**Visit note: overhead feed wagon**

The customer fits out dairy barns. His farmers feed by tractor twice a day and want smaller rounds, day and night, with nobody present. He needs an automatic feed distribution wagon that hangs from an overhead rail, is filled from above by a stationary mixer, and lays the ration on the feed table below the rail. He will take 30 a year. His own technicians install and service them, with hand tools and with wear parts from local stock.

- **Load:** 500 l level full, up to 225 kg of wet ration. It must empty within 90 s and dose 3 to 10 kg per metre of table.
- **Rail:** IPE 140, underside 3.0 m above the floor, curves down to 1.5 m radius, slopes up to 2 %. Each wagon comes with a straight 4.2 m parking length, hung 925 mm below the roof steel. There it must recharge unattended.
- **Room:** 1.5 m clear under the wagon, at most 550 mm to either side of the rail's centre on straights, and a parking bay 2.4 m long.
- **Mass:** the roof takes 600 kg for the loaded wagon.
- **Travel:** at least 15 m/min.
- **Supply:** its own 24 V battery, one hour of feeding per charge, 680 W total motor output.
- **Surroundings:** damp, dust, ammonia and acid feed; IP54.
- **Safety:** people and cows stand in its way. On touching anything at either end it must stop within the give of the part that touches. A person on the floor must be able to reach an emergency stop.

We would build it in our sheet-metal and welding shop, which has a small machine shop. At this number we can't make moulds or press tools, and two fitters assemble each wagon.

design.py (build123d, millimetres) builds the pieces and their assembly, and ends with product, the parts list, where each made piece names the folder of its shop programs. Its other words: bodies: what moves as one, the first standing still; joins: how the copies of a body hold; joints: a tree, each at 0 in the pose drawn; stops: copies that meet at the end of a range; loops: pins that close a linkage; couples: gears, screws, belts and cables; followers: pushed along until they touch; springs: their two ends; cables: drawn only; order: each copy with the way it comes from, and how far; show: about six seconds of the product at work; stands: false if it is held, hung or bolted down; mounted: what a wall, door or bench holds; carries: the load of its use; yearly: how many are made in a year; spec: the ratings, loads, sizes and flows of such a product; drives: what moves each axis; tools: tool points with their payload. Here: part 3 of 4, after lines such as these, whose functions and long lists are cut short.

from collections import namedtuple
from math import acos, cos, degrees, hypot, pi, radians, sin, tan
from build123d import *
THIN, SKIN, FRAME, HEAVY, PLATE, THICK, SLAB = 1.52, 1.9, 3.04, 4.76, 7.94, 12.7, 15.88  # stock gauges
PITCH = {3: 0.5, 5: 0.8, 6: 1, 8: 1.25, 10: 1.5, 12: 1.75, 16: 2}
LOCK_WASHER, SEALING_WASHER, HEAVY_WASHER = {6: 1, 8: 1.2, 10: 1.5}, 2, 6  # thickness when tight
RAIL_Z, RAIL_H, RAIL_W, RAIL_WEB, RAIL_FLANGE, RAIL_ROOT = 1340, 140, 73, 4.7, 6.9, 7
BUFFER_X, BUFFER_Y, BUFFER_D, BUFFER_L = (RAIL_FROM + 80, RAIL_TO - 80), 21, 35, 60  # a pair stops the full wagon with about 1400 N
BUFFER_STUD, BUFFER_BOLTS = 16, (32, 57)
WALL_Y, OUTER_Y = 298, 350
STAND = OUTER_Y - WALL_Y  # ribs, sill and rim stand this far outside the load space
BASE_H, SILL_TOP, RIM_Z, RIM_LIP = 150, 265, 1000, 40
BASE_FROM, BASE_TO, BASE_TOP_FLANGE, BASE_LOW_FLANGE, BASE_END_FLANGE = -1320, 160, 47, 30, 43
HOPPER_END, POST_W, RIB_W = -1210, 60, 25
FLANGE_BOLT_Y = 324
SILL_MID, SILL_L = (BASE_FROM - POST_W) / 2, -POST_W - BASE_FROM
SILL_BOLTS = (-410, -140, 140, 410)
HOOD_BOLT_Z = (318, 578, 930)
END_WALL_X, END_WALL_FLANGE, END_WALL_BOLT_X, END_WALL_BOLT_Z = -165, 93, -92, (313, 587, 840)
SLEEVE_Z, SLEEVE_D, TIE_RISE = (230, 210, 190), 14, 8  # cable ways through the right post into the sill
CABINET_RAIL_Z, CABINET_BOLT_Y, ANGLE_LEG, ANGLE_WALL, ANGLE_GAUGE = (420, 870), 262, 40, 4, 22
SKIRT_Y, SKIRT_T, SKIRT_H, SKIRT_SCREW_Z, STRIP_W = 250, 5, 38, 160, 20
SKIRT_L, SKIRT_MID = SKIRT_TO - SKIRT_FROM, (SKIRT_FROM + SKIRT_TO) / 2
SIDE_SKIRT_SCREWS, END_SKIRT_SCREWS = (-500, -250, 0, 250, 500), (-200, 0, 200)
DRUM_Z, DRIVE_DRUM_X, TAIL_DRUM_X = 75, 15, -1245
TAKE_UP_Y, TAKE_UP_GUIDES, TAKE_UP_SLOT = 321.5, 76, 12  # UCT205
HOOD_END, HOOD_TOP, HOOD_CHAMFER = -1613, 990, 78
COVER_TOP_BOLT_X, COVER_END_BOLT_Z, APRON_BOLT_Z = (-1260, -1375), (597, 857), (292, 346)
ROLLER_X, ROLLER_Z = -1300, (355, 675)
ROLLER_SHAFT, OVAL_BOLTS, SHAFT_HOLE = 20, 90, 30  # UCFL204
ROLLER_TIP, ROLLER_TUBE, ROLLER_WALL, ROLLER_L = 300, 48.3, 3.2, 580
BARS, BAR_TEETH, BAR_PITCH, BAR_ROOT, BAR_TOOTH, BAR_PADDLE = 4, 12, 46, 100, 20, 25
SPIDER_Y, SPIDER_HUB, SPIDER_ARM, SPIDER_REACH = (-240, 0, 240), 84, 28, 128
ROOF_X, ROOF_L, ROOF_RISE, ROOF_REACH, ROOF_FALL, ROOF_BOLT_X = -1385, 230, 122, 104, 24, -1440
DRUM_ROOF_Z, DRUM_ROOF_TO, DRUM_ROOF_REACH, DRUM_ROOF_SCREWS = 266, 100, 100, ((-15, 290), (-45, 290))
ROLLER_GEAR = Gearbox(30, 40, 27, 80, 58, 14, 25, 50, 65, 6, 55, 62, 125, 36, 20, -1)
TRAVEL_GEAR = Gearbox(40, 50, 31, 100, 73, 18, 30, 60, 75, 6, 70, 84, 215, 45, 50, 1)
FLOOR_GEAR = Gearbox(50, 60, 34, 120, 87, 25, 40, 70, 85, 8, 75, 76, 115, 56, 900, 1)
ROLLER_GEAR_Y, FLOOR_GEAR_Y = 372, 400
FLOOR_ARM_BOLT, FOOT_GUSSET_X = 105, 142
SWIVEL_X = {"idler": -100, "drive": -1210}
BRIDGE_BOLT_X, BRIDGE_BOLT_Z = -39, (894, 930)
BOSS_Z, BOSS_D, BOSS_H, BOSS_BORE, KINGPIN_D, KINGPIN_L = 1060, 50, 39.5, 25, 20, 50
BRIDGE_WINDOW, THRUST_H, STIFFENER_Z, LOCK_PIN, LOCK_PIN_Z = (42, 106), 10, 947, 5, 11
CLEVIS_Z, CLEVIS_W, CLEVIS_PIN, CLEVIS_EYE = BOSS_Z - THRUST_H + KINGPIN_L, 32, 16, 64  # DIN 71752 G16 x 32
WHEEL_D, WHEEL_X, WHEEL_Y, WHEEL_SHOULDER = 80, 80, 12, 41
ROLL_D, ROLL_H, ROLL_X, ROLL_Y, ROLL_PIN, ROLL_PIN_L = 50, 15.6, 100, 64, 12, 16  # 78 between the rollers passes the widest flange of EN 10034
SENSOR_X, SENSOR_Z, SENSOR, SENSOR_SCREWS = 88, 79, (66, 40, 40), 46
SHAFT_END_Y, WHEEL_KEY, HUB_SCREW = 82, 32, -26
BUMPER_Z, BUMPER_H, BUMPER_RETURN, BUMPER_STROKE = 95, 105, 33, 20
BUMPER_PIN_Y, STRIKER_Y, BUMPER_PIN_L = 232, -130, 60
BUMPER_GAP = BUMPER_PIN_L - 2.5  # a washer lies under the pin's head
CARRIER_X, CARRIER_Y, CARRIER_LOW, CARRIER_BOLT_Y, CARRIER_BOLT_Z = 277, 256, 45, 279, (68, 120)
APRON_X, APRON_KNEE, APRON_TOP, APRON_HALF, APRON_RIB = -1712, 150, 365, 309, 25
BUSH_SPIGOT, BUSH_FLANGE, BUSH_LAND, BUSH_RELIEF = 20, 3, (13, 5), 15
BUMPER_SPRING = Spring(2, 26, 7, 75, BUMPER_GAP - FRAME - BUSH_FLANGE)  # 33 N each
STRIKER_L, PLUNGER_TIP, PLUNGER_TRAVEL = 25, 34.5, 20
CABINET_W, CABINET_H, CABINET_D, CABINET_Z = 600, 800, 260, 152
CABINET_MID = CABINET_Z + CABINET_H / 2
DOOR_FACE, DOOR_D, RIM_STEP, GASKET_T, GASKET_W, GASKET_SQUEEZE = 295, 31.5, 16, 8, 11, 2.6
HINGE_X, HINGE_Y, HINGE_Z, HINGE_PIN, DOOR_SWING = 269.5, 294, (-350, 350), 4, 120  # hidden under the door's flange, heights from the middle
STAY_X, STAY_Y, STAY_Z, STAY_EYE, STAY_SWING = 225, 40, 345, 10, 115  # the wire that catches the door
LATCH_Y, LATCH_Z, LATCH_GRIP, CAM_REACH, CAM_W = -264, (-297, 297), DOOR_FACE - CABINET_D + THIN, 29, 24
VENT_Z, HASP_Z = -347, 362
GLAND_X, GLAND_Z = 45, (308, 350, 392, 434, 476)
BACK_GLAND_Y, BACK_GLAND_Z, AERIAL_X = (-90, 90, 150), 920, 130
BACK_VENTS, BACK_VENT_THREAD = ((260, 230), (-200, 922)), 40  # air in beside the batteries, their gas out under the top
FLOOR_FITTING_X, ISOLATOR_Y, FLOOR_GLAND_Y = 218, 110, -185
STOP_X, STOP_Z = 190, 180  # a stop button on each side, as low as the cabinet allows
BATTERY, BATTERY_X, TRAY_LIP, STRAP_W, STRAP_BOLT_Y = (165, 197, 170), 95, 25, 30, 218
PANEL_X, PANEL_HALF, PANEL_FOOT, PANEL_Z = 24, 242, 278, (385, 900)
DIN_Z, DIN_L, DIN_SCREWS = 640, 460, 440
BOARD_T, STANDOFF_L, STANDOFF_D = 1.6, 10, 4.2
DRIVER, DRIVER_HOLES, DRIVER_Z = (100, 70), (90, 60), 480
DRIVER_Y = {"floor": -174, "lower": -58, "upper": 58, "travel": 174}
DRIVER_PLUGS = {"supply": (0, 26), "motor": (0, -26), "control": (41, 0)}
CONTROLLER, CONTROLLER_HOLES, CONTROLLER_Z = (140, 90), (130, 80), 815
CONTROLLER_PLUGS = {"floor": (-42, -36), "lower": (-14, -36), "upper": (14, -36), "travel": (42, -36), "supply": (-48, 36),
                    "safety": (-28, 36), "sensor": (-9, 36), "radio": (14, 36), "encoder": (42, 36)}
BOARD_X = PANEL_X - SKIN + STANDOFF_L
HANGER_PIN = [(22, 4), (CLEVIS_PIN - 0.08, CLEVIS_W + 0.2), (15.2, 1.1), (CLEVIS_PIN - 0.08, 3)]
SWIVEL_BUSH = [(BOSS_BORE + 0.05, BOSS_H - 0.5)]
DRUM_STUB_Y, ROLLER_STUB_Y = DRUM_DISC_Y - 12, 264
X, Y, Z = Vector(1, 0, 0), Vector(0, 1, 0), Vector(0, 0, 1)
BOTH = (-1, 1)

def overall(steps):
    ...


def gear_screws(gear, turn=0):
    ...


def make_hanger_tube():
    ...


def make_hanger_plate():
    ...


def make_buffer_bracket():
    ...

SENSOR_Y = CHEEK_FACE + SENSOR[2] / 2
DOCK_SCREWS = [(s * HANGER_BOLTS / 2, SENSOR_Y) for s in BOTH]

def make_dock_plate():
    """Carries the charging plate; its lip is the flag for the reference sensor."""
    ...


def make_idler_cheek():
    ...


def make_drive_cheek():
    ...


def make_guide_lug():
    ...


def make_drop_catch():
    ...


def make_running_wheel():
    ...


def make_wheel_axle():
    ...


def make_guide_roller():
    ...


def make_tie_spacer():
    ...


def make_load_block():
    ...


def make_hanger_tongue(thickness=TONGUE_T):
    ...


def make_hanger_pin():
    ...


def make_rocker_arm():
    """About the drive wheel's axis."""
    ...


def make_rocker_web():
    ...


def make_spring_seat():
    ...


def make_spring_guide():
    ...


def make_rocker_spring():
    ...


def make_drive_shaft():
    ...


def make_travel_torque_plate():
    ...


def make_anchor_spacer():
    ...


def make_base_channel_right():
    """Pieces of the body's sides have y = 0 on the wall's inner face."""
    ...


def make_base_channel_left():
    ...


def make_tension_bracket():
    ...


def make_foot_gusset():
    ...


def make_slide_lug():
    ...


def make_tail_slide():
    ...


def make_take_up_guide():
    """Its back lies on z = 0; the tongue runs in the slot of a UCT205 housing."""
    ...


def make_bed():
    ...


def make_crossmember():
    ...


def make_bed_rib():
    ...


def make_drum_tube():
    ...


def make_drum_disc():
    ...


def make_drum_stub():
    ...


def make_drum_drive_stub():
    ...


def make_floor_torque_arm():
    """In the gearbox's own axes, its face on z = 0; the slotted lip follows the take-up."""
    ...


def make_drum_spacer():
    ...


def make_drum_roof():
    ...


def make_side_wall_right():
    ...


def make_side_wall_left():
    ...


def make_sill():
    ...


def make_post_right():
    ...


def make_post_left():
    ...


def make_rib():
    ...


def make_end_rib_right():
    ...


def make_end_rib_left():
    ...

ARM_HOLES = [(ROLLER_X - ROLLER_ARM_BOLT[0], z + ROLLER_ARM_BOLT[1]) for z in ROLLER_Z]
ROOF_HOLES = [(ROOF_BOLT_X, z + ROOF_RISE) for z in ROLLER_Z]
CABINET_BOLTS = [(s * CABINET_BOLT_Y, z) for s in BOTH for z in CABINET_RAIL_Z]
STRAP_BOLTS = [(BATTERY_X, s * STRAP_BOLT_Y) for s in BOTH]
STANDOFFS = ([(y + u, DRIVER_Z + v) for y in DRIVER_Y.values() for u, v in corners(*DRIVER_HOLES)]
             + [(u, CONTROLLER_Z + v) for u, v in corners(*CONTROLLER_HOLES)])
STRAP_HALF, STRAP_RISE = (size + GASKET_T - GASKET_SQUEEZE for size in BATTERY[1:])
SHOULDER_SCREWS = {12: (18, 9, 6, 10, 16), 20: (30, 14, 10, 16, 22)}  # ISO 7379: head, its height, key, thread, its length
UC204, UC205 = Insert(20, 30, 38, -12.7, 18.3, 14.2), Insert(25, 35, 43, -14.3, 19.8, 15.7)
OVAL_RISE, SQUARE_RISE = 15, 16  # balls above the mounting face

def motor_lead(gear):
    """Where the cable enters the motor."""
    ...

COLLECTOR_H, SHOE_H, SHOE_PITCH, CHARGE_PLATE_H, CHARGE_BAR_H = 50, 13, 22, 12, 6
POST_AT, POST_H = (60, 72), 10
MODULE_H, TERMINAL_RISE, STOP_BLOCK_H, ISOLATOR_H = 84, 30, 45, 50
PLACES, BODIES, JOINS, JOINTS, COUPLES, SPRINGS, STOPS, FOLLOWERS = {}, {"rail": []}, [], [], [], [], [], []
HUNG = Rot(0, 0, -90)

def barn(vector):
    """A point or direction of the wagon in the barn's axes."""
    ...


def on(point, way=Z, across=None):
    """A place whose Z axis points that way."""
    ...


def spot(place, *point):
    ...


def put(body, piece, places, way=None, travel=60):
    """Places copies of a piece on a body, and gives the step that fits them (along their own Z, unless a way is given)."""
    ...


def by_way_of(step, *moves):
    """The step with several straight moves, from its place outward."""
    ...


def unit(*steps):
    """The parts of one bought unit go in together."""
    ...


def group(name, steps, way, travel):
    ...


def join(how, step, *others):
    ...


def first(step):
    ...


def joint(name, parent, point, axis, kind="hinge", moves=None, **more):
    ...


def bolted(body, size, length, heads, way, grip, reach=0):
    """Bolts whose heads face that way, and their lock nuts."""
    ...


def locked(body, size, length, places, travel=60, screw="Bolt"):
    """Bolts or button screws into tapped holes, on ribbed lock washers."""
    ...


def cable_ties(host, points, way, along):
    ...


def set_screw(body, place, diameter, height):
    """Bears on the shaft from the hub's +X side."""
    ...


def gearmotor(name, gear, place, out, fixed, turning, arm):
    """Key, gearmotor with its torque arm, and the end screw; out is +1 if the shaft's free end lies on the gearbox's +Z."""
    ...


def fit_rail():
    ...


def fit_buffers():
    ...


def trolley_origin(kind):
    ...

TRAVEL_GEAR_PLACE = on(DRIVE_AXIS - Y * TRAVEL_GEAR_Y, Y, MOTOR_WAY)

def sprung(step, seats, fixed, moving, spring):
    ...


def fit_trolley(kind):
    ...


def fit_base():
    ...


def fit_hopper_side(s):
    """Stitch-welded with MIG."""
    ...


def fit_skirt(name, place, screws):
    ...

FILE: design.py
def fit_bridge(kind, wall):
    """A gable bridge with its swivel: the kingpin hangs in the clevis, and the bridge rests on its thrust bearing."""
    x, body = SWIVEL_X[kind], kind + " trolley"
    bridge = put("wagon", "Bridge", Pos(x, 0, BOSS_Z))
    boss = join("weld", put("wagon", "Swivel boss", Pos(x, 0, BOSS_Z)), bridge)
    nuts = [join("weld", put("wagon", "Weld nut M10", [on((x + BRIDGE_BOLT_X, s * (WALL_Y - HEAVY), z), Y * -s) for z in BRIDGE_BOLT_Z]), bridge) for s in BOTH]
    clevis = put(body, "Clevis", Pos(x, 0, CLEVIS_Z))
    steps = group(kind + " bridge", [
        bridge, boss, *nuts, join("weld", put("wagon", "Bridge stiffener", Pos(x, 0, STIFFENER_Z), -X, 70), bridge),
        join("press", put("wagon", "Swivel bush", Pos(x, 0, BOSS_Z + BOSS_H - overall(SWIVEL_BUSH))), boss),
        unit(put("wagon", "Thrust housing ring", Pos(x, 0, BOSS_Z - THRUST_H / 2), -Z, 20), put(body, "Thrust shaft ring", Pos(x, 0, BOSS_Z - THRUST_H))),
        by_way_of(put(body, "Kingpin", on((x, 0, BOSS_Z - THRUST_H), -Z)), (0, 0, -73), (60, 0, 0)),
        clevis, join("press", put(body, "Spring pin", on((x, -13, CLEVIS_Z + LOCK_PIN_Z), Y), travel=30), clevis)], Z, 140)
    for s in BOTH:
        seats = [on((x + BRIDGE_BOLT_X, s * (WALL_Y + wall), z), Y * s) for z in BRIDGE_BOLT_Z]
        steps += [put("wagon", "Washer M10", seats), *locked("wagon", 10, 20, [seat * Pos(0, 0, 2) for seat in seats])]
    return steps


def fit_hopper():
    right, left = fit_hopper_side(1), fit_hopper_side(-1)
    rails = join("weld", put("wagon", "Cabinet rail", [on((0, 0, z + ANGLE_GAUGE), -Y, -X) for z in CABINET_RAIL_Z]), right[0], left[0])
    steps = [*group("hopper", [*right, rails, *group("left hopper side", left, -Y, 60)], Z, 60),
             *(step for s in BOTH for step in locked("wagon", 8, 16, [on((SILL_MID + x, s * FLANGE_BOLT_Y, BASE_H - FRAME), -Z) for x in SILL_BOLTS], 20)),
             put("wagon", "End wall", Pos(END_WALL_X, 0, 0), travel=900), *fit_bridge("idler", SKIN)]
    for s in BOTH:
        steps += bolted("wagon", 8, 16, [(END_WALL_BOLT_X, s * (WALL_Y + SKIN), z) for z in END_WALL_BOLT_Z], Y * s, 2 * SKIN)
        steps += fit_skirt("Side", on((SKIRT_MID, s * (SKIRT_Y + SKIRT_T), SKIRT_SCREW_Z), Y * -s, X * s), SIDE_SKIRT_SCREWS)
    return steps + fit_skirt("End", on((END_WALL_X, 0, SKIRT_SCREW_Z), -X, -Y), END_SKIRT_SCREWS)


ROLLERS = dict(zip(("lower roller", "upper roller"), ROLLER_Z))


def fit_roller(body, z):
    axis = on((ROLLER_X, 0, z), -Y) * Rot(0, 0, 45 if body == "upper roller" else 0)
    core = put(body, "Roller tube", axis * Pos(0, 0, -ROLLER_L / 2))
    spiders = [join("weld", put(body, "Roller spider", axis * Pos(0, 0, y), travel=ROLLER_L), core) for y in SPIDER_Y]
    bars = [axis * Rot(0, 0, 360 * k / BARS) * Pos(0, 0, (-1) ** k * BAR_PITCH / 4) for k in range(BARS)]  # teeth staggered
    steps = [core, *spiders, *(join("weld", put(body, stub, on((ROLLER_X, s * ROLLER_STUB_Y, z), Y * s, -X)), core) for s, stub in zip(BOTH, ("Roller stub", "Roller drive stub"))),
             *(join("weld", put(body, "Toothed bar", bar, bar.y_axis.direction, 20), *spiders) for bar in bars)]
    joint(body, "wagon", (ROLLER_X, 0, z), -Y)
    return group(body + " weldment", steps, -Y, 140)


def fit_hood_side(s):
    out = Y * s
    plate = put("wagon", "Hood side " + ("right" if s > 0 else "left"), Pos(0, s * WALL_Y, 0))
    steps = [plate, join("weld", put("wagon", "Wrap ring", [on((ROLLER_X, s * WALL_Y, z), -out) for z in ROLLER_Z]), plate)]
    for body, z in ROLLERS.items():
        steps.append(unit(put("wagon", "Oval bearing housing", on((ROLLER_X, s * (WALL_Y + FRAME), z), out, Z * -s)), put(body, "Oval bearing insert", roller_ring(s, z))))
    return steps + bolted("wagon", 10, 30, [(ROLLER_X, s * WALL_Y, z + v * OVAL_BOLTS / 2) for z in ROLLER_Z for v in BOTH], -out, FRAME + 11)


def roller_ring(s, z):
    return on((ROLLER_X, s * (WALL_Y + FRAME + OVAL_RISE), z), Y * s, -X)


def roller_gear_place(z):
    return on((ROLLER_X, ROLLER_GEAR_Y, z), Y, -X)


def flange_bolts(length, heads, way, grip):
    return [step for s in BOTH for step in bolted("wagon", 8, length, [(x, s * FLANGE_BOLT_Y, z) for x, z in heads], way, grip)]


def behind_ribs(steps):
    """The bolts come in from the side, round the end rib's flange."""
    left, left_nuts, right, right_nuts = steps
    return [by_way_of(left, (2 * RIB_W, 0, 0), (0, -STAND, 0)), left_nuts, by_way_of(right, (2 * RIB_W, 0, 0), (0, 3 * STAND, 0)), right_nuts]


def fit_hood():
    steps = fit_hood_side(1)
    for body, z in ROLLERS.items():
        steps += fit_roller(body, z)
    steps += group("left hood side", fit_hood_side(-1), -Y, 70)
    for body, z in ROLLERS.items():
        place = roller_gear_place(z)
        steps += [set_screw(body, roller_ring(s, z), UC204.bore, UC204.screw) for s in BOTH]
        steps += gearmotor("Roller", ROLLER_GEAR, place, 1, "wagon", body, put("wagon", "Roller torque arm", place * Pos(0, 0, -ROLLER_GEAR.width / 2), -Y))
    steps += [*bolted("wagon", 8, 20, [(x, WALL_Y, z) for x, z in ARM_HOLES], -Y, 2 * FRAME),
              put("wagon", "Roller roof", [Pos(ROOF_X, WALL_Y + FRAME, z) for _, z in ROOF_HOLES], Y),
              *bolted("wagon", 8, 16, [(x, WALL_Y, z) for x, z in ROOF_HOLES], -Y, FRAME + THIN)]
    apron = put("wagon", "Apron", Pos(HOOD_END - THIN, 0, 0))
    ribs = join("weld", put("wagon", "Apron rib", [on((HOOD_END - THIN, y, 0), -Y) for y in (FRAME - APRON_HALF, APRON_HALF)], X), apron)
    return [*group("hood", steps, -X, 200),
            *behind_ribs(flange_bolts(16, [(HOPPER_END + SKIN, z) for z in HOOD_BOLT_Z], X, SKIN + FRAME)),
            *fit_bridge("drive", FRAME),
            put("wagon", "Hood cover", Pos(0, 0, 0), (Z - X).normalized()),
            *flange_bolts(16, [(x, HOOD_TOP + THIN) for x in COVER_TOP_BOLT_X], Z, THIN + FRAME),
            *flange_bolts(16, [(HOOD_END - THIN, z) for z in COVER_END_BOLT_Z], -X, THIN + FRAME),
            *group("apron", [apron, ribs], -X, 80),
            *flange_bolts(20, [(HOOD_END - THIN - FRAME, z) for z in APRON_BOLT_Z], -X, THIN + 2 * FRAME)]


FLOOR_GEAR_PLACE = on((DRIVE_DRUM_X, FLOOR_GEAR_Y, DRUM_Z), Y, -X)


def fit_floor_drive():
    arm = put("wagon", "Floor torque arm", FLOOR_GEAR_PLACE * Pos(0, 0, -FLOOR_GEAR.width / 2), -Y)
    foot = Vector(DRIVE_DRUM_X + FLOOR_ARM_BOLT, FLANGE_BOLT_Y, BASE_H + FRAME)
    return [put("floor", "Drum spacer", on((DRIVE_DRUM_X, TAKE_UP_Y + UC205.front, DRUM_Z), Y), travel=120),
            *gearmotor("Floor", FLOOR_GEAR, FLOOR_GEAR_PLACE, 1, "wagon", "floor", arm),
            put("wagon", "Washer M8", Pos(foot)), *bolted("wagon", 8, 20, [foot + Z * 1.6], Z, 2 * FRAME + 1.6),
            put("wagon", "Drum roof", Pos(0, OUTER_Y, DRUM_ROOF_Z), Y),
            put("wagon", "Tapping screw", [on((x, OUTER_Y + THIN, z), Y) for x, z in DRUM_ROOF_SCREWS])]


BUMPER_PLACES = {"rear": Pos(CARRIER_X, 0, BUMPER_Z), "front": Pos(APRON_X, 0, BUMPER_Z) * Rot(0, 180, 0)}


def fit_bumper(end):
    """The bar slides on two sprung pins; its striker bolt opens the limit switch."""
    place, body = BUMPER_PLACES[end], end + " bumper"
    out = place.x_axis.direction

    def at_pins(x, way):
        return [place * on((x, s * BUMPER_PIN_Y, 0), way) for s in BOTH]

    switch, face = place * on((0, STRIKER_Y, 0), X), BUMPER_GAP + FRAME
    seats, carrier = at_pins(FRAME + BUSH_FLANGE, X), "Bumper carrier-1" if end == "rear" else "Apron-1"
    springs = sprung(put("wagon", "Bumper spring", seats), seats, "wagon", body, BUMPER_SPRING)
    bushes, washers = put("wagon", "Bumper bush", at_pins(0, X)), put(body, "Washer M12", at_pins(0, -X))
    bar = put(body, end.capitalize() + " bumper", on(spot(place, BUMPER_GAP, 0, 0), Z, out))
    striker, plunger = bolted(body, 8, STRIKER_L, [spot(switch, 0, 0, face)], out, FRAME), put(end + " plunger", "Switch plunger", switch)
    # Struck at one end, the bar tilts 2.5 degrees about the other pin and still moves the plunger 3.4 of the 1.5 it needs; listed as a slide
    joint(body, "wagon", place.position, -out, "slide", range=[0, BUMPER_STROKE])
    joint(end + " plunger", "wagon", switch.position, -out, "slide", range=[0, PLUNGER_TRAVEL])
    STOPS.extend([{"joint": body, "at": 0, "between": [first(washers), carrier]}, {"joint": body, "at": BUMPER_STROKE, "between": [first(bar), first(bushes)]}])
    FOLLOWERS.append({"joint": end + " plunger", "between": [first(plunger), first(striker[0])], "toward": -1})
    return [join("press", bushes, {"put": [carrier]}), unit(put("wagon", "Limit switch", switch, -out, 40), plunger),
            put("wagon", "Switch nut", switch * Pos(0, 0, FRAME)),
            washers, put(body, "Bumper pin", at_pins(BUMPER_GAP - BUMPER_PIN_L, -X), travel=80), springs, *group(body, [bar, *striker], out, 60),
            put(body, "Lock nut M10", at_pins(face, X))]


# Devices on the top-hat rail: their middles across the cabinet
MODULE_Y = {"Main fuse": -195, "Contactor": -150, "Safety relay": -105, "Motor fuses": -45, "Control fuse": 5, "Charge fuse": 38, "Minus block": 105, "Radio modem": 180}
BATTERY_Z = CABINET_Z + THIN + SKIN


HINGES = [Pos(HINGE_X, HINGE_Y, CABINET_MID + z) for z in HINGE_Z]
STAY_EYES = {"wagon": on((STAY_X, STAY_Y, CABINET_Z + CABINET_H - THIN), Y), "door": on((DOOR_FACE - THIN, STAY_Y, CABINET_MID + STAY_Z), Z, Y)}


def fit_door():
    door = put("door", "Door", Pos(DOOR_FACE, 0, CABINET_MID))
    vent, tab = on((DOOR_FACE, LATCH_Y, CABINET_MID + VENT_Z), X), Vector(DOOR_FACE, 0, CABINET_MID + HASP_Z)
    behind = Pos(0, 0, -THIN) * Rot(180, 0, 30)
    steps = [door, join("weld", put("door", "Hinge door leaf", HINGES, -X), door),
             join("weld", put("door", "Stay eye", STAY_EYES["door"], -X), door), put("door", "Vent plug", vent), put("door", "Gland nut", vent * behind),
             put("door", "Door tab", Pos(tab), X), put("door", "Button screw M5x16", on(tab + X * FRAME, X)),
             put("door", "Sealing washer M5", on(tab - X * THIN, -X)), put("door", "Lock nut M5", on(tab - X * (THIN + SEALING_WASHER), -X))]
    # The stay wire comes taut 5 degrees short of the hinges' own stop and takes the hand's force; a cable can't be listed as a stop
    joint("door", "wagon", (HINGE_X, HINGE_Y, CABINET_MID), Z, range=[0, DOOR_SWING], after={"lower latch": 90, "upper latch": 90}, holds_by="hand")
    for body, z in zip(("lower latch", "upper latch"), LATCH_Z):
        place = on((DOOR_FACE, LATCH_Y, CABINET_MID + z), X)
        end = place * Pos(0, 0, -LATCH_GRIP - FRAME)
        housing, insert = put("door", "Latch housing", place), put(body, "Latch insert", place)
        steps += [unit(housing, insert), put("door", "Latch nut", place * behind), put(body, "Latch cam", end, -X),
                  put(body, "Cam washer", end * Rot(180, 0, 0)), put(body, "Button screw M5x10", end * Rot(180, 0, 0) * Pos(0, 0, 1.2))]
        joint(body, "door", place.position, X, range=[0, 90], holds_by=[first(housing), first(insert)])
    return steps + [join("glue", put("door", "Door gasket", on((DOOR_FACE - THIN, 0, CABINET_MID), -X)), door)]

def fit_cabinet():
    shell = put("wagon", "Cabinet shell", Pos(0, 0, CABINET_MID))
    top = join("weld", put("wagon", "Cabinet top", on((0, 0, CABINET_Z + CABINET_H), -Z), Z), shell)
    box = [shell, join("weld", put("wagon", "Cabinet floor", Pos(0, 0, CABINET_Z), -Z), shell), top, join("weld", put("wagon", "Stay eye", STAY_EYES["wagon"], -Z), top)]
    leaves = [join("weld", put("wagon", "Hinge frame leaf", hinge, Y), shell) for hinge in HINGES]
    box += leaves
    for fitting, places in (("Gland", [on((GLAND_X, CABINET_W / 2, z), Y) for z in GLAND_Z]), ("Gland", [on((0, y, BACK_GLAND_Z), -X) for y in BACK_GLAND_Y]),
                            ("Gland", [on((FLOOR_FITTING_X, FLOOR_GLAND_Y, CABINET_Z), -Z)]), ("Aerial", [Pos(AERIAL_X, 0, CABINET_Z + CABINET_H)])):
        box += [put("wagon", fitting, places), put("wagon", "Gland nut", [place * Pos(0, 0, -THIN) * Rot(180, 0, 0) for place in places])]
    box += [put("wagon", "Labyrinth vent", [on((0, y, z), -X) for y, z in BACK_VENTS]),
            by_way_of(put("wagon", "Vent nut", [on((THIN, y, z), X) for y, z in BACK_VENTS]), (40, 0, 0), (0, -20, -30), (280, 0, 0))]
    for knob, contacts, seat, way in (*(("Stop button", "Stop contacts", (STOP_X, s * CABINET_W / 2, STOP_Z), Y * s) for s in BOTH),
                                      ("Isolator knob", "Isolator", (FLOOR_FITTING_X, ISOLATOR_Y, CABINET_Z), -Z)):
        box += [put("wagon", knob, on(seat, way)),
                by_way_of(put("wagon", contacts, on(Vector(seat) - way * THIN, -way)), way * -60, (0, 0, 20), (150, 0, 0))]
    plate, rail = put("wagon", "Mounting plate", Pos(THIN + SEALING_WASHER, 0, 0)), put("wagon", "DIN rail", on((PANEL_X, 0, DIN_Z), X))
    panel = [plate, join("press", put("wagon", "Standoff", [on((PANEL_X - SKIN, y, z), X) for y, z in STANDOFFS], -X), plate), rail,
             put("wagon", "Tapping screw", [on((PANEL_X + 1, s * DIN_SCREWS / 2, DIN_Z), X) for s in BOTH]),
             put("wagon", "Driver board", [on((BOARD_X, y, DRIVER_Z), X) for y in DRIVER_Y.values()]),
             put("wagon", "Controller board", on((BOARD_X, 0, CONTROLLER_Z), X)),
             put("wagon", "Pan screw M3x6", [on((BOARD_X + BOARD_T, y, z), X) for y, z in STANDOFFS]),
             *(join("snap", put("wagon", name, on((PANEL_X, y, DIN_Z), X)), rail) for name, y in MODULE_Y.items())]
    strap = put("wagon", "Battery strap", Pos(BATTERY_X, 0, BATTERY_Z))
    pads = [on((BATTERY_X, s * y, BATTERY_Z + z), way) for s in BOTH for y, z, way in ((BATTERY[1] / 2, STRAP_RISE, -Z), (STRAP_HALF, BATTERY[2] / 2, Y * -s))]
    padded, lay_strap = group("strap", [strap, *(join("glue", put("wagon", "Battery pad", place, X), strap) for place in pads)], Z, 40)
    door, hang_door = group("door", fit_door(), X, 80)
    return [*group("cabinet", box, Z, 100), put("wagon", "Sealing washer M8", [on((THIN, y, z), X) for y, z in CABINET_BOLTS], travel=320), *group("panel", panel, X, 320),
            *bolted("wagon", 8, 20, [(THIN + SEALING_WASHER + SKIN, y, z) for y, z in CABINET_BOLTS], X, SKIN + SEALING_WASHER + THIN + ANGLE_WALL, 55),
            by_way_of(put("wagon", "Battery tray", Pos(BATTERY_X, 0, CABINET_Z + THIN)), (0, 0, 80), (320, 0, 0)),
            *(by_way_of(put("wagon", "Battery", Pos(BATTERY_X, s * BATTERY[1] / 2, BATTERY_Z)), (0, 0, 30), (15, 0, 0), (0, 0, 30), (320, 0, 0)) for s in BOTH),
            padded, by_way_of(lay_strap, (0, 0, 40), (240, 0, 0)),
            put("wagon", "Sealing washer M8", [on((x, y, CABINET_Z), -Z) for x, y in STRAP_BOLTS]),
            *bolted("wagon", 8, 20, [(x, y, CABINET_Z - SEALING_WASHER) for x, y in STRAP_BOLTS], -Z, SEALING_WASHER + THIN + 2 * SKIN, 70),
            door, by_way_of(hang_door, (0, 13, 0), (80, 0, 0)),
            *(join("press", put("wagon", "Hinge pin", hinge, Z * s, 80), leaf) for hinge, leaf, s in zip(HINGES, leaves, BOTH))]


# Where the cables are tied down
RIM_CABLE_Y, RIM_TIES, POST_TIES = {"travel": 335, "encoder": 318}, (-220, -520, -820, -1120), (650, 900)
RISER_X, RISER_TIES, HOOD_TIES, APRON_TIES, APRON_CABLE_Z = -1530, (405, 470), (-1440, -1570), (165, 15), 130


def fit_cable_ways():
    return [join("glue", put("wagon", "Cable sleeve", [on((0, FLANGE_BOLT_Y, z), X) for z in SLEEVE_Z], travel=70), {"put": ["Post right-1"]}),
            cable_ties("Post right-1", [(0, RIM_CABLE_Y["travel"], z) for z in POST_TIES], X, Z),
            cable_ties("Side wall right-1", [(x + 40 * k, y, RIM_Z) for k, y in enumerate(RIM_CABLE_Y.values()) for x in RIM_TIES], Z, X),
            cable_ties("Hood side right-1", [(RISER_X, WALL_Y + FRAME, z) for z in RISER_TIES], Y, Z),
            cable_ties("Hood side right-1", [(x, FLANGE_BOLT_Y, SILL_TOP) for x in HOOD_TIES], -Z, X),
            cable_ties("Apron-1", [(APRON_X, y, APRON_CABLE_Z) for y in APRON_TIES], X, Y)]


def fit_pins():
    # The wagon swings a few degrees sideways on these two pins; tongue, pin and clevis are listed as one body
    steps = []
    for kind, x in SWIVEL_X.items():
        pin = on((x + CLEVIS_W / 2 + HANGER_PIN[0][1], 0, CLEVIS_Z + CLEVIS_EYE), -X)
        steps += [put(kind + " trolley", "Hanger pin", pin, X), put(kind + " trolley", "Circlip 16", pin * Pos(0, 0, overall(HANGER_PIN[:2])), travel=10)]
    return steps


TRAVEL = [BUFFER_X[0] + (BUFFER_L + WHEEL_D / 2) + WHEEL_X - trolley_origin("drive").X, BUFFER_X[1] - (BUFFER_L + WHEEL_D / 2) - WHEEL_X - trolley_origin("idler").X]
joint("travel", "rail", trolley_origin("drive") + Z * RAIL_FLANGE, X, "slide", "drive trolley", range=TRAVEL)
joint("drive swivel", "drive trolley", (SWIVEL_X["drive"], 0, BOSS_Z), Z, moves="wagon")
joint("idler swivel", "wagon", (SWIVEL_X["idler"], 0, BOSS_Z), Z, moves="idler trolley")
# The swivels have no stops, and turn up to 30 degrees each way in the rail's curves; on a straight length they stay at 0.
LOOPS = [{"between": ["rail", "idler trolley"], "type": "slot", "at": barn(trolley_origin("idler") + X * (u * ROLL_X)), "axis": barn(Z), "along": barn(X)} for u in BOTH]
ORDER = [*fit_rail(),
         *group("drive trolley", fit_trolley("drive"), -X, 2000), *group("idler trolley", fit_trolley("idler"), X, 1500), *fit_buffers(),
         *group("wagon", [*fit_base(), *fit_hopper(), *fit_hood(), *fit_floor_drive(), *fit_bumper("rear"), *fit_bumper("front"), *fit_cabinet(), *fit_cable_ways()], -Z, 100),
         *fit_pins()]


# ---------------------------------------------------------------- cables

HEAVY_WIRE, WIRE, THIN_WIRE, MOTOR_CABLE, SIGNAL_CABLE = 7, 4, 2.5, 7, 5  # 10, 2.5 and 1 mm2; 2 x 2.5 mm2; up to 5 x 0.5 mm2
BRAKE_CABLE = 6  # 6 x 0.34 mm2: four cores for the encoder, two for the brake
PLUS, MINUS, SHEATH, SIGNAL = "#b5231d plastic", "#24468f plastic", "black rubber", "#9b9ea1 plastic"
POLE = 3.6  # half the pitch of an XT60 plug


def cable(diameter, finish, *way):
    """A cable through corners, each rounded to more than three diameters; a corner lies on the wagon unless it names its body."""
    bodies, points = zip(*((p[0], Vector(p[1])) if isinstance(p, tuple) and len(p) == 2 else ("wagon", Vector(p)) for p in way))
    runs = [(b - a).normalized() for a, b in zip(points, points[1:])]
    through = [(bodies[0], points[0], runs[0])]
    for body, corner, a, b in zip(bodies[1:], points[1:], runs, runs[1:]):
        lead = 3.3 * diameter * max(tan(radians(a.get_angle(b) / 2)), 0.5)
        through += [(body, corner - a * lead, a), (body, corner + b * lead, b)]
    through.append((bodies[-1], points[-1], runs[-1]))
    return {"d": diameter, "finish": finish, "through": [[body, barn(point), barn(run)] for body, point, run in through]}


def terminal(module, end, rise, aside=0):
    """Out of a device on the top-hat rail: its upper (+1) or lower (-1) terminal."""
    point = Vector(PANEL_X + TERMINAL_RISE, MODULE_Y[module] + aside, DIN_Z + end * MODULE_H / 2)
    return [point, point + Z * (end * rise)]


def driver_plug(motor, plug, out, aside=0):
    u, v = DRIVER_PLUGS[plug]
    return [Vector(x, DRIVER_Y[motor] + u + aside, DRIVER_Z + v) for x in (BOARD_X + BOARD_T, out)]


def controller_plug(plug, out, aside=0):
    u, v = CONTROLLER_PLUGS[plug]
    return [Vector(x, u + aside, CONTROLLER_Z + v) for x in (BOARD_X + BOARD_T, out)]


def battery_post(battery, post, top):
    return [Vector(BATTERY_X + POST_AT[0], battery * BATTERY[1] / 2 + post * POST_AT[1], z) for z in (BATTERY_Z + BATTERY[2] + POST_H, top)]


def side_gland(k):
    return [(GLAND_X, y, GLAND_Z[k]) for y in (250, 351)]


def through_sill(k, end):
    return [Vector(x, FLANGE_BOLT_Y, SLEEVE_Z[k]) for x in (55 + 12 * k, end)]


def power_wiring():
    isolator = [Vector(FLOOR_FITTING_X, ISOLATOR_Y + s * 12, CABINET_Z + THIN + ISOLATOR_H) for s in BOTH]
    wires = [cable(HEAVY_WIRE, SHEATH, *battery_post(-1, 1, 365), *battery_post(1, -1, 365)[::-1]),
             cable(HEAVY_WIRE, PLUS, *battery_post(-1, -1, 558), *terminal("Main fuse", -1, 40)[::-1]),
             cable(HEAVY_WIRE, MINUS, *battery_post(1, 1, 568), *terminal("Minus block", -1, 30, 30)[::-1]),
             cable(HEAVY_WIRE, PLUS, *terminal("Main fuse", 1, 40, -5), (190, -215, 722), (190, -215, 385), (isolator[0].X, isolator[0].Y, 385), isolator[0]),
             cable(HEAVY_WIRE, PLUS, isolator[1], (isolator[1].X, isolator[1].Y, 543), (170, -161, 543), *terminal("Contactor", -1, 55, -11)[::-1]),
             cable(HEAVY_WIRE, PLUS, *terminal("Contactor", 1, 55, -11), *terminal("Motor fuses", 1, 55)[::-1]),
             cable(WIRE, PLUS, *terminal("Contactor", -1, 62, -5), *terminal("Control fuse", -1, 62)[::-1]),
             cable(THIN_WIRE, PLUS, *terminal("Control fuse", 1, 30), (75, -51.5, 745), *controller_plug("supply", 75, -2)[::-1]),
             cable(THIN_WIRE, MINUS, *terminal("Minus block", 1, 30), (80, -46, 745), *controller_plug("supply", 80, 2)[::-1]),
             cable(WIRE, MINUS, *terminal("Charge fuse", -1, 18, 5), *terminal("Minus block", -1, 18, -33)[::-1]),
             cable(WIRE, PLUS, *terminal("Charge fuse", -1, 18, -8), (128, 30, 580), (128, -188, 705), *terminal("Main fuse", 1, 23, 7)[::-1])]
    for k, motor in enumerate(DRIVER_Y):
        for finish, source, plug in ((PLUS, terminal("Motor fuses", -1, 24 + 6 * k, 18 * k - 27), driver_plug(motor, "supply", 85, POLE)),
                                     (MINUS, terminal("Minus block", -1, 47 + 6 * k, 11 * k - 20), driver_plug(motor, "supply", 95, -POLE))):
            wires.append(cable(WIRE, finish, *source, (plug[1].X, plug[1].Y, source[1].Z), *plug[::-1]))
    return wires


def control_wiring():
    left_stop, right_stop = (Vector(STOP_X, s * (CABINET_W / 2 - THIN - STOP_BLOCK_H), STOP_Z) for s in BOTH)
    rear, front = (spot(place, -42, STRIKER_Y + s * 15.5, 0) for place, s in zip(BUMPER_PLACES.values(), BOTH))
    return [*(cable(WIRE, SIGNAL, *controller_plug(motor, 140), *driver_plug(motor, "control", 140)[::-1]) for motor in DRIVER_Y),
            cable(WIRE, SIGNAL, *controller_plug("safety", 95), (95, -99, 790), (95, -99, 716), *terminal("Safety relay", 1, 34, 6)[::-1]),
            cable(WIRE, SIGNAL, *controller_plug("radio", 90), (90, 180, 800), *terminal("Radio modem", 1, 40)[::-1]),
            cable(WIRE, SIGNAL, *terminal("Safety relay", 1, 20, -5), *terminal("Contactor", 1, 20, 11)[::-1]),
            cable(SIGNAL_CABLE, SIGNAL, *terminal("Safety relay", -1, 30), *((FLOOR_FITTING_X, -30, z) for z in (568, STOP_Z + 8)), left_stop + Z * 8),
            cable(SIGNAL_CABLE, SIGNAL, left_stop - Z * 8, right_stop - Z * 8),
            cable(SIGNAL_CABLE, SIGNAL, *terminal("Safety relay", -1, 17, -7), *((FLOOR_FITTING_X, FLOOR_GLAND_Y, z) for z in (581, CABINET_Z, BUMPER_Z)), rear),
            cable(SIGNAL_CABLE, SIGNAL, *terminal("Safety relay", -1, 70, 7), (118, -98, 528), (118, 250, 528), (118, 250, GLAND_Z[0]), *side_gland(0),
                  *through_sill(0, BASE_FROM - 15), *((x, FLANGE_BOLT_Y, SILL_TOP - TIE_RISE) for x in (-1400, -1610)),
                  *((x, y, APRON_CABLE_Z) for x, y in ((front.X, FLANGE_BOLT_Y), (front.X, 280), (APRON_X + TIE_RISE, 200), (APRON_X + TIE_RISE, -20))), front + Y * 40, front),
            cable(THIN_WIRE, SHEATH, *terminal("Radio modem", 1, 60, 10), *((AERIAL_X, 0, CABINET_Z + CABINET_H - drop) for drop in (70, 10)))]


def motor_cables():
    def leaving(motor, k):
        plug = driver_plug(motor, "motor", 68 + 9 * k)
        return [*plug, plug[1] - Z * (100 - 10 * k), *([(plug[1].X, 250, plug[1].Z - 100 + 10 * k), (plug[1].X, 250, GLAND_Z[k])] if motor == "travel" else []), *side_gland(k)]

    floor = spot(FLOOR_GEAR_PLACE, *motor_lead(FLOOR_GEAR))
    lower, upper = (spot(roller_gear_place(z), *motor_lead(ROLLER_GEAR)) for z in ROLLER_Z)
    travel = [("rocker", spot(TRAVEL_GEAR_PLACE, *motor_lead(TRAVEL_GEAR) + Y * slack)) for slack in (150, 0)]
    to_lower, to_upper = through_sill(1, lower.X), through_sill(2, RISER_X)
    on_rim, on_hood, y = RIM_Z + TIE_RISE, WALL_Y + FRAME + TIE_RISE, RIM_CABLE_Y["travel"]
    riser = [(RISER_X, *point) for point in ((upper.Y, SLEEVE_Z[2]), (upper.Y, 300), (on_hood, 370), (on_hood, 505))]
    return [cable(MOTOR_CABLE, SIGNAL, *leaving("floor", 1), (20, 342, 240), (20, floor.Y, 225), (floor.X, floor.Y, 225), floor),
            cable(MOTOR_CABLE, SHEATH, *leaving("lower", 2), *to_lower, (lower.X, lower.Y, to_lower[1].Z), lower),
            cable(MOTOR_CABLE, SHEATH, *leaving("upper", 3), *to_upper, *riser, upper - Z * 50, upper),
            cable(MOTOR_CABLE, SHEATH, *leaving("travel", 4), (TIE_RISE, y, 600), (TIE_RISE, y, on_rim + 14), (-70, y, on_rim), (-1170, y, on_rim), (-1190, 215, 1010),
                  (-1170, 40, 1090), *travel)]


def trolley_cables():
    def back_gland(k, inside):
        return [(x, BACK_GLAND_Y[k], BACK_GLAND_Z) for x in (inside, -58)]

    sensor, collector = (trolley_origin("idler") + (SENSOR_X - SENSOR[0] / 2 - 14, s * SENSOR_Y, SENSOR_Z) for s in BOTH)
    encoder = [("rocker", spot(TRAVEL_GEAR_PLACE, TRAVEL_GEAR.input + TRAVEL_GEAR.motor_l + x, TRAVEL_GEAR.centres + y, 0)) for x, y in ((26, 200), (26, 0), (3, 0))]
    on_rim, y = RIM_Z + TIE_RISE, RIM_CABLE_Y["encoder"]
    return [cable(SIGNAL_CABLE, SHEATH, *controller_plug("sensor", 70), *back_gland(0, 70), (-58, -90, 1080),
                  *(("idler trolley", sensor + step) for step in ((-20, 0, -220), (-20, 0, 0), (0, 0, 0)))),
            cable(MOTOR_CABLE, SHEATH, *terminal("Charge fuse", 1, 27), (110, 90, 760), *back_gland(1, 110), (-58, 90, 1080),
                  *(("idler trolley", collector + step) for step in ((10, 130, -190), (-28, 110, -20), (-28, 0, 0), (0, 0, 0)))),
            cable(BRAKE_CABLE, SHEATH, *controller_plug("encoder", 65), *back_gland(2, 65), (-58, 150, 1015), (-58, y, 1015), (-130, y, on_rim), (-1155, y, on_rim),
                  (-1178, 215, 1010), (-1155, 40, 1085), *encoder)]


def door_stay():
    """A 2 mm wire rope that hangs in a loop while the door is shut."""
    fixed, moving = (spot(eye, 0, STAY_EYE, 0) for eye in STAY_EYES.values())
    taut = (moving.rotate(Axis((HINGE_X, HINGE_Y, 0), Z), STAY_SWING) - fixed).length
    low = (fixed.Z + moving.Z + moving.X - fixed.X - taut) / 2
    return cable(2, "stainless steel", fixed, fixed + Y * 8, (fixed.X, STAY_Y + 8, low), ("door", (moving.X, STAY_Y, low)), ("door", moving))


CABLES = [*power_wiring(), *control_wiring(), *motor_cables(), *trolley_cables(), door_stay()]


# ---------------------------------------------------------------- pieces and product

STEEL, S355, DC01, GALVANISED, STAINLESS, C45 = "mild steel S235", "structural steel S355", "steel DC01", "galvanised steel DX51D", "stainless steel 304", "steel C45"
FREE_CUTTING = "free-cutting steel 11SMnPb30"
GREY, DARK, WHITE, RED, ZINC, BRIGHT = "#56687e paint", "#22262e paint", "#e6e7ea paint", "#94423c paint", "zinc steel", "stainless steel"
BLUE, OLIVE, BLACK, LIGHT = "#2468b4 paint", "#7d8a62 paint", "black plastic", "#d5d7d8 plastic"


def made(name, material, finish, **more):
    return {name: {"folder": name.lower().replace(" ", "_").replace("-", "_"), "material": material, "finish": finish, **more}}


def thread(size, start, end, male=False, pitch=None):
    return {"male": male, "d": size, "pitch": pitch or PITCH[size], "from": list(start), "to": list(end)}


def axial(size, start, end, male=False, pitch=None):
    return [thread(size, (0, 0, start), (0, 0, end), male, pitch)]


def shoulder_thread(size, length):
    return axial(SHOULDER_SCREWS[size][3], -length, -length - SHOULDER_SCREWS[size][4], True)


def insert_thread(insert):
    return [thread(6, (insert.ring / 2, 0, insert.screw), (insert.bore / 2, 0, insert.screw))]


def gear_threads(gear):
    return [thread(gear.screw, (u, v, s * gear.width / 2), (u, v, s * (gear.width / 2 - 14))) for s in BOTH for u, v in gear_screws(gear)]


def bought(name, what, finish=None, material=None, grams=None, **more):
    return {name: {"bought": what, **{key: value for key, value in (("finish", finish), ("material", material), ("grams", grams)) if value}, **more}}


TRAVEL_UNIT = "worm gearbox 040 50:1 with DC motor 24 V 300 W 2400 rpm, brake and Hall encoder, IP54"
FLOOR_UNIT = "worm gearbox 050 60:1 with planetary stage 15:1 and DC motor 24 V 80 W 3000 rpm, IP54"
ROLLER_UNIT = "worm gearbox 030 20:1 with DC motor 24 V 150 W 3000 rpm, IP54"

PIECES = {
    **made("Hanger tube", STEEL, RED),
    **made("Hanger plate", STEEL, RED),
    **made("Buffer bracket", STEEL, RED),
    **made("Dock plate", STEEL, RED),
    **made("Idler cheek", S355, DARK),
    **made("Drive cheek", S355, DARK),
    **made("Guide lug", S355, DARK),
    **made("Drop catch", S355, DARK),
    **made("Load block", S355, DARK),
    **made("Hanger tongue", S355, DARK),
    **made("Rocker arm", S355, DARK),
    **made("Rocker web", S355, DARK),
    **made("Spring seat", S355, ZINC),
    **made("Running wheel", C45, ZINC),
    **made("Wheel axle", C45, ZINC),
    **made("Guide roller", "acetal (POM)", "#e4e4de plastic"),
    **made("Tie spacer", "stainless steel 303", BRIGHT),
    **made("Hanger pin", C45, ZINC),
    **made("Spring guide", FREE_CUTTING, ZINC),
    **made("Rocker spring", "spring steel", ZINC),
    **made("Drive shaft", C45, ZINC),
    **made("Travel torque plate", STEEL, DARK),
    **made("Anchor spacer", FREE_CUTTING, ZINC),
    **made("Base channel right", STEEL, GREY),
    **made("Base channel left", STEEL, GREY),
    **made("Tension bracket", STEEL, GREY),
    **made("Foot gusset", STEEL, GREY),
    **made("Tail slide", STEEL, ZINC),
    **made("Slide lug", STEEL, ZINC),
    **made("Take-up guide", STEEL, ZINC),
    **made("Bed", STAINLESS, BRIGHT),
    **made("Crossmember", STAINLESS, BRIGHT),
    **made("Bed rib", STAINLESS, BRIGHT),
    **made("Drum tube", STEEL, DARK),
    **made("Drum disc", STEEL, DARK),
    **made("Drum stub", S355, DARK),
    **made("Drum drive stub", S355, DARK),
    **made("Drum spacer", FREE_CUTTING, ZINC),
    **made("Floor torque arm", STEEL, GREY),
    **made("Drum roof", STAINLESS, BRIGHT),
    **made("Side wall right", STEEL, GREY),
    **made("Side wall left", STEEL, GREY),
    **made("Sill", STEEL, GREY),
    **made("Post right", STEEL, GREY),
    **made("Post left", STEEL, GREY),
    **made("Rib", STEEL, GREY),
    **made("End rib right", STEEL, GREY),
    **made("End rib left", STEEL, GREY),
    **made("Cabinet rail", STEEL, GREY),
    **made("End wall", STEEL, GREY),
    **made("Skirt carrier", STEEL, GREY),
    **made("Swivel boss", STEEL, GREY),
    **made("Hood side right", STEEL, GREY),
    **made("Hood side left", STEEL, GREY),
    **made("Hood cover", STEEL, GREY),
    **made("Wrap ring", STEEL, GREY),
    **made("Roller torque arm", STEEL, GREY),
    **made("Bumper carrier", STEEL, GREY),
    **made("Apron", STEEL, GREY),
    **made("Apron rib", STEEL, GREY),
    **made("Bridge", S355, GREY),
    **made("Bridge stiffener", S355, GREY),
    **made("Rear bumper", S355, GREY),
    **made("Front bumper", S355, GREY),
    **made("Side skirt", "rubber EPDM", "black rubber"),
    **made("End skirt", "rubber EPDM", "black rubber"),
    **made("Side clamp strip", STAINLESS, BRIGHT),
    **made("End clamp strip", STAINLESS, BRIGHT),
    **made("Swivel bush", "phosphor bronze", "bronze"),
    **made("Roller tube", STEEL, DARK),
    **made("Roller spider", STEEL, DARK),
    **made("Toothed bar", STEEL, DARK),
    **made("Roller stub", S355, DARK),
    **made("Roller drive stub", S355, DARK),
    **made("Roller roof", STAINLESS, BRIGHT),
    **made("Bumper bush", "acetal (POM)", "white plastic"),
    **made("Bumper spring", "stainless spring steel 301", BRIGHT),
    **made("Cabinet shell", DC01, WHITE),
    **made("Cabinet top", DC01, WHITE),
    **made("Cabinet floor", DC01, WHITE),
    **made("Door", DC01, WHITE),
    **made("Door gasket", "foam", "black rubber"),
    **made("Door tab", STAINLESS, BRIGHT),
    **made("Latch cam", S355, ZINC),
    **made("Stay eye", STEEL, WHITE),
    **made("Battery pad", "foam", "black rubber"),
    **made("Mounting plate", GALVANISED, ZINC),
    **made("Battery tray", GALVANISED, ZINC),
    **made("Battery strap", GALVANISED, ZINC),
    **made("Driver board", "FR4", "green plastic"),
    **made("Controller board", "FR4", "green plastic"),
    **bought("Rail", "rolled steel beam IPE 140 EN 10365, 4200 long, drilled and primed", RED, STEEL),
    **bought("Rail buffer", "cellular rubber buffer 35 x 60 with steel stud M8", "black rubber", "rubber", 55, threads=axial(8, 0, -BUFFER_STUD, True)),
    **bought("Drum lagging", "rubber drum lagging 3 mm, cold bonded", "black rubber", "rubber NBR"),
    **bought("Belt", "PVC conveyor belt 570 x 3, two plies, with wire lacing", "#3f7a3a plastic", "PVC", 5600),
    **bought("Travel gearbox", TRAVEL_UNIT, "#3c5478 paint", "aluminium A380", 1700, threads=gear_threads(TRAVEL_GEAR)),
    **bought("Travel motor", TRAVEL_UNIT, "#4a4a52 paint", "steel", 2900),
    **bought("Travel worm wheel", TRAVEL_UNIT, "steel", "steel", 600),
    **bought("Travel rotor", TRAVEL_UNIT, "copper", "steel", 1900),
    **bought("Floor gearbox", FLOOR_UNIT, BLUE, "aluminium A380", 2400, threads=gear_threads(FLOOR_GEAR)),
    **bought("Floor motor", FLOOR_UNIT, OLIVE, "steel", 1300),
    **bought("Floor worm wheel", FLOOR_UNIT, "steel", "steel", 1000),
    **bought("Floor rotor", FLOOR_UNIT, "copper", "steel", 800),
    **bought("Roller gearbox", ROLLER_UNIT, BLUE, "aluminium A380", 900, threads=gear_threads(ROLLER_GEAR)),
    **bought("Roller motor", ROLLER_UNIT, OLIVE, "steel", 1100),
    **bought("Roller worm wheel", ROLLER_UNIT, "steel", "steel", 300),
    **bought("Roller rotor", ROLLER_UNIT, "copper", "steel", 650),
    **bought("Travel key", "parallel key DIN 6885 A 6x6x45", "steel", C45),
    **bought("Floor key", "parallel key DIN 6885 A 8x7x56", "steel", C45),
    **bought("Roller key", "parallel key DIN 6885 A 5x5x36", "steel", C45),
    **bought("Wheel key", "parallel key DIN 6885 A 6x6x32", "steel", C45),
    **bought("Drive wheel hub", "polyurethane drive wheel 125 x 40, bore 20 with keyway", "grey paint", "cast iron", 1100, threads=[thread(6, (17, 0, HUB_SCREW), (10, 0, HUB_SCREW))]),
    **bought("Drive wheel tyre", "polyurethane drive wheel 125 x 40, bore 20 with keyway", "#b98a58 plastic", "TPU", 200),
    **bought("Oval bearing housing", "flange ball bearing unit UCFL204", "#3d4a52 paint", "cast iron", 360),
    **bought("Oval bearing insert", "flange ball bearing unit UCFL204", "steel", "steel", 110, threads=insert_thread(UC204)),
    **bought("Square bearing housing", "flange ball bearing unit UCF205", "#3d4a52 paint", "cast iron", 660),
    **bought("Square bearing insert", "flange ball bearing unit UCF205", "steel", "steel", 140, threads=insert_thread(UC205)),
    **bought("Take-up housing", "take-up ball bearing unit UCT205", "#9aa0a4 paint", "cast iron", 680),
    **bought("Take-up insert", "take-up ball bearing unit UCT205", "steel", "steel", 140, threads=insert_thread(UC205)),
    **bought("Wheel bearing inner", "BEARING 6204"),
    **bought("Wheel bearing outer", "BEARING 6204"),
    **bought("Thrust shaft ring", "thrust ball bearing 51104", "steel", "steel", 20),
    **bought("Thrust housing ring", "thrust ball bearing 51104", "steel", "steel", 20),
    **bought("Clevis", "clevis DIN 71752 G16x32", ZINC, "steel", 290, threads=axial(16, 0, 32)),
    **bought("Kingpin", "shoulder screw ISO 7379 20x50 M16", ZINC, "alloy steel 42CrMo4", threads=shoulder_thread(KINGPIN_D, KINGPIN_L)),
    **bought("Roller pin", "shoulder screw ISO 7379 12x16 M10", ZINC, "alloy steel 42CrMo4", threads=shoulder_thread(ROLL_PIN, ROLL_PIN_L)),
    **bought("Bumper pin", "shoulder screw ISO 7379 12x60 M10", ZINC, "alloy steel 42CrMo4", threads=shoulder_thread(ROLL_PIN, BUMPER_PIN_L)),
    **bought("Circlip 20", "circlip DIN 471 20x1.2", "blackened steel", "spring steel", flexible=True),
    **bought("Circlip 16", "circlip DIN 471 16x1", "blackened steel", "spring steel", flexible=True),
    **bought("Limit switch", "plunger limit switch M12, 2 NC, 24 V 3 A, IP67", LIGHT, "PA6", 90, threads=axial(12, 0, 13, True, 1)),
    **bought("Switch plunger", "plunger limit switch M12, 2 NC, 24 V 3 A, IP67", BRIGHT, STAINLESS, 9),
    **bought("Switch nut", "ISO4035 M12x1"),
    **bought("Reference sensor", "inductive sensor 40 x 40, 20 mm range, 24 V PNP, IP67", "#b9bcc0 plastic", "PBT-GF30", 140),
    **bought("Collector", "two-pole sprung charging collector 24 V 20 A", BLACK, "PA6", 130),
    **bought("Collector shoe", "two-pole sprung charging collector 24 V 20 A", "copper", "copper", 45),
    **bought("Charging plate", "two-pole charging dock connector 24 V 20 A", BLACK, "PA6", 140, threads=[thread(6, (x, 0, 0), (x, 0, -CHARGE_PLATE_H)) for x, _ in DOCK_SCREWS]),
    **bought("Charging bar", "two-pole charging dock connector 24 V 20 A", "copper", "copper", 140),
    **bought("Hinge frame leaf", "concealed weld-on enclosure hinge, frame part 50 long with 120 degree stop", WHITE, STEEL),
    **bought("Hinge door leaf", "concealed weld-on enclosure hinge, door part 20 long", WHITE, STEEL),
    **bought("Hinge pin", "grooved pin ISO 8741 4x50", BRIGHT, "stainless steel 303"),
    **bought("Latch housing", "quarter-turn latch M22 with friction spring, 36 long", BLACK, "PA6-GF30", 22, threads=axial(22, 0, -36, True, 1.5)),
    **bought("Latch insert", "quarter-turn latch M22 with friction spring, 36 long", "chrome", "zinc", 45, threads=axial(5, -LATCH_GRIP - FRAME, 10 - LATCH_GRIP - FRAME)),
    **bought("Latch nut", "panel nut M22x1.5", ZINC, "steel", threads=axial(22, 0, 5, pitch=1.5)),
    **bought("Gland", "GLAND M16", LIGHT),
    **bought("Gland nut", "gland lock nut M16x1.5", LIGHT, "PA6", threads=axial(16, 0, 5, pitch=1.5)),
    **bought("Vent plug", "membrane vent plug M16x1.5, IP66", LIGHT, "PA6", threads=axial(16, 0, -10, True, 1.5)),
    **bought("Labyrinth vent", "labyrinth enclosure vent M40x1.5, bore 32, IP55", LIGHT, "PA6", threads=axial(BACK_VENT_THREAD, 0, -10, True, 1.5)),
    **bought("Vent nut", "gland lock nut M40x1.5", LIGHT, "PA6", threads=axial(BACK_VENT_THREAD, 0, 7, pitch=1.5)),
    **bought("Aerial", "puck aerial 868 MHz with sealed M16x1.5 stud, IP67", LIGHT, "ASA", 45, threads=axial(16, 0, -10, True, 1.5)),
    **bought("Cable sleeve", "rubber sleeve grommet 14 x 65", "black rubber", "rubber EPDM"),
    **bought("Cable tie", "self-adhesive cable tie base 28 x 20 with tie, weatherproof", BLACK, "PA6"),
    **bought("Stop button", "emergency stop mushroom head 22 mm, IP66", "#c8221c plastic", "PA6", 35, threads=axial(22, 0, -14, True, 1.5)),
    **bought("Stop contacts", "emergency stop switch block, 2 NC, 24 V 3 A", "#e0b81e plastic", "PA6", 40, threads=axial(22, 0, 14, pitch=1.5)),
    **bought("Isolator knob", "rotary operating knob 22 mm, IP66", "#c8221c plastic", "PA6", 40, threads=axial(22, 0, -14, True, 1.5)),
    **bought("Isolator", "battery isolator switch 24 V 100 A", BLACK, "PA6", 160, threads=axial(22, 0, 14, pitch=1.5)),
    **bought("Battery", "lithium iron phosphate battery 12.8 V 50 Ah with 50 A protection, for two in series", "#33363a plastic", "ABS", 6500),
    **bought("DIN rail", "top-hat rail EN 60715 35 x 7.5", ZINC, "steel"),
    **bought("Main fuse", "DIN rail fuse holder with fuse 60 A", LIGHT, "PA6", 110),
    **bought("Contactor", "DIN rail DC contactor 63 A, coil 24 V", "#55595e plastic", "PA6", 420),
    **bought("Safety relay", "DIN rail two-channel safety relay 24 V", "#e0b81e plastic", "PA6", 180),
    **bought("Motor fuses", "DIN rail four-way fuse holder with common feed, fuses 8, 16, 16 and 25 A", LIGHT, "PA6", 240),
    **bought("Control fuse", "DIN rail fuse holder with fuse 4 A", LIGHT, "PA6", 60),
    **bought("Charge fuse", "DIN rail two-pole charge input module with fuse 16 A and blocking diode", LIGHT, "PA6", 130),
    **bought("Minus block", "DIN rail distribution terminal block 80 A", "#2a5db0 plastic", "PA6", 160),
    **bought("Radio modem", "DIN rail radio modem 868 MHz 5 V 1 W", "#55595e plastic", "PA6", 90),
    **bought("Standoff", "STANDOFF M3x10"),
    **bought("Pan screw M3x6", "ISO7045 M3x6"),
    **bought("Tapping screw", "TAPPING 4.8x13"),
    **bought("Set screw M6x6", "ISO4026 M6x6"),
    **bought("Cap screw M5x45", "ISO4762 M5x45"),
    **bought("Weld nut M8", "weld nut DIN 929 M8", "steel", STEEL, threads=axial(8, 0, 6.5)),
    **bought("Weld nut M10", "weld nut DIN 929 M10", "steel", STEEL, threads=axial(10, 0, 8)),
    **bought("End washer", "shaft end washer 6.6 x 32 x 3", ZINC, "steel"),
    **bought("Cam washer", "large washer ISO 7093 5", ZINC, "steel"),
    **bought("Spring pin", "spring pin ISO 8752 5x26", "blackened steel", "spring steel"),
    **bought("Thin nut M12", "ISO4035 M12"),
    **bought("Heavy washer M12", "heavy washer DIN 7349 13 x 30 x 6", ZINC, "steel"),
    **bought("Lock washer M6", "ribbed lock washer 6.4 x 10", ZINC, "spring steel"),
    **bought("Lock washer M8", "ribbed lock washer 8.4 x 13", ZINC, "spring steel"),
    **bought("Lock washer M10", "ribbed lock washer 10.5 x 16", ZINC, "spring steel"),
    **bought("Sealing washer M5", "sealing washer 5.3 x 14, steel with bonded EPDM", ZINC, "steel"),
    **bought("Sealing washer M8", "sealing washer 8.4 x 19, steel with bonded EPDM", ZINC, "steel"),
    **bought("Washer M8", "ISO7089 M8"),
    **bought("Washer M10", "ISO7089 M10"),
    **bought("Washer M12", "ISO7089 M12"),
    **bought("Bolt M6x16", "ISO4017 M6x16"),
    **bought("Bolt M8x16", "ISO4017 M8x16"),
    **bought("Bolt M8x20", "ISO4017 M8x20"),
    **bought("Bolt M8x25", "ISO4017 M8x25"),
    **bought("Bolt M8x30", "ISO4017 M8x30"),
    **bought("Bolt M10x20", "ISO4017 M10x20"),
    **bought("Bolt M10x25", "ISO4017 M10x25"),
    **bought("Bolt M10x30", "ISO4017 M10x30"),
    **bought("Bolt M10x35", "ISO4017 M10x35"),
    **bought("Bolt M10x80", "ISO4017 M10x80"),
    **bought("Bolt M12x130", "ISO4017 M12x130"),
    **bought("Bolt M12x180", "ISO4017 M12x180"),
    **bought("Bolt M12x220", "ISO4017 M12x220"),
    **bought("Bolt M16x130", "ISO4017 M16x130"),
    **bought("Button screw M5x10", "ISO7380 M5x10"),
    **bought("Button screw M5x16", "ISO7380 M5x16"),
    **bought("Button screw M6x12", "ISO7380 M6x12"),
    **bought("Button screw M6x16", "ISO7380 M6x16"),
    **bought("Button screw M8x16", "ISO7380 M8x16"),
    **bought("Lock nut M5", "ISO7040 M5"),
    **bought("Lock nut M8", "ISO7040 M8"),
    **bought("Lock nut M10", "ISO7040 M10"),
    **bought("Lock nut M12", "ISO7040 M12"),
    **bought("Lock nut M16", "ISO7040 M16"),
    **bought("Nut M12", "ISO4032 M12"),
}


def copies(name, piece):
    return [HUNG * place * piece for place in PLACES[name]]


if __name__ == "__main__":
    assembly = Compound(children=[
        *copies("Hanger tube", make_hanger_tube()),  # Hanger tube
        *copies("Hanger plate", make_hanger_plate()),  # Hanger plate
        *copies("Buffer bracket", make_buffer_bracket()),  # Buffer bracket
        *copies("Dock plate", make_dock_plate()),  # Dock plate
        *copies("Idler cheek", make_idler_cheek()),  # Idler cheek
        *copies("Drive cheek", make_drive_cheek()),  # Drive cheek
        *copies("Guide lug", make_guide_lug()),  # Guide lug
        *copies("Drop catch", make_drop_catch()),  # Drop catch
        *copies("Load block", make_load_block()),  # Load block
        *copies("Hanger tongue", make_hanger_tongue()),  # Hanger tongue
        *copies("Rocker arm", make_rocker_arm()),  # Rocker arm
        *copies("Rocker web", make_rocker_web()),  # Rocker web
        *copies("Spring seat", make_spring_seat()),  # Spring seat
        *copies("Running wheel", make_running_wheel()),  # Running wheel
        *copies("Wheel axle", make_wheel_axle()),  # Wheel axle
        *copies("Guide roller", make_guide_roller()),  # Guide roller
        *copies("Tie spacer", make_tie_spacer()),  # Tie spacer
        *copies("Hanger pin", make_hanger_pin()),  # Hanger pin
        *copies("Spring guide", make_spring_guide()),  # Spring guide
        *copies("Rocker spring", make_rocker_spring()),  # Rocker spring
        *copies("Drive shaft", make_drive_shaft()),  # Drive shaft
        *copies("Travel torque plate", make_travel_torque_plate()),  # Travel torque plate
        *copies("Anchor spacer", make_anchor_spacer()),  # Anchor spacer
        *copies("Base channel right", make_base_channel_right()),  # Base channel right
        *copies("Base channel left", make_base_channel_left()),  # Base channel left
        *copies("Tension bracket", make_tension_bracket()),  # Tension bracket
        *copies("Foot gusset", make_foot_gusset()),  # Foot gusset
        *copies("Tail slide", make_tail_slide()),  # Tail slide
        *copies("Slide lug", make_slide_lug()),  # Slide lug
        *copies("Take-up guide", make_take_up_guide()),  # Take-up guide
        *copies("Bed", make_bed()),  # Bed
        *copies("Crossmember", make_crossmember()),  # Crossmember
        *copies("Bed rib", make_bed_rib()),  # Bed rib
        *copies("Drum tube", make_drum_tube()),  # Drum tube
        *copies("Drum disc", make_drum_disc()),  # Drum disc
        *copies("Drum stub", make_drum_stub()),  # Drum stub
        *copies("Drum drive stub", make_drum_drive_stub()),  # Drum drive stub
        *copies("Drum spacer", make_drum_spacer()),  # Drum spacer
        *copies("Floor torque arm", make_floor_torque_arm()),  # Floor torque arm
        *copies("Drum roof", make_drum_roof()),  # Drum roof
        *copies("Side wall right", make_side_wall_right()),  # Side wall right
        *copies("Side wall left", make_side_wall_left()),  # Side wall left
        *copies("Sill", make_sill()),  # Sill
        *copies("Post right", make_post_right()),  # Post right
        *copies("Post left", make_post_left()),  # Post left
        *copies("Rib", make_rib()),  # Rib
        *copies("End rib right", make_end_rib_right()),  # End rib right
        *copies("End rib left", make_end_rib_left()),  # End rib left
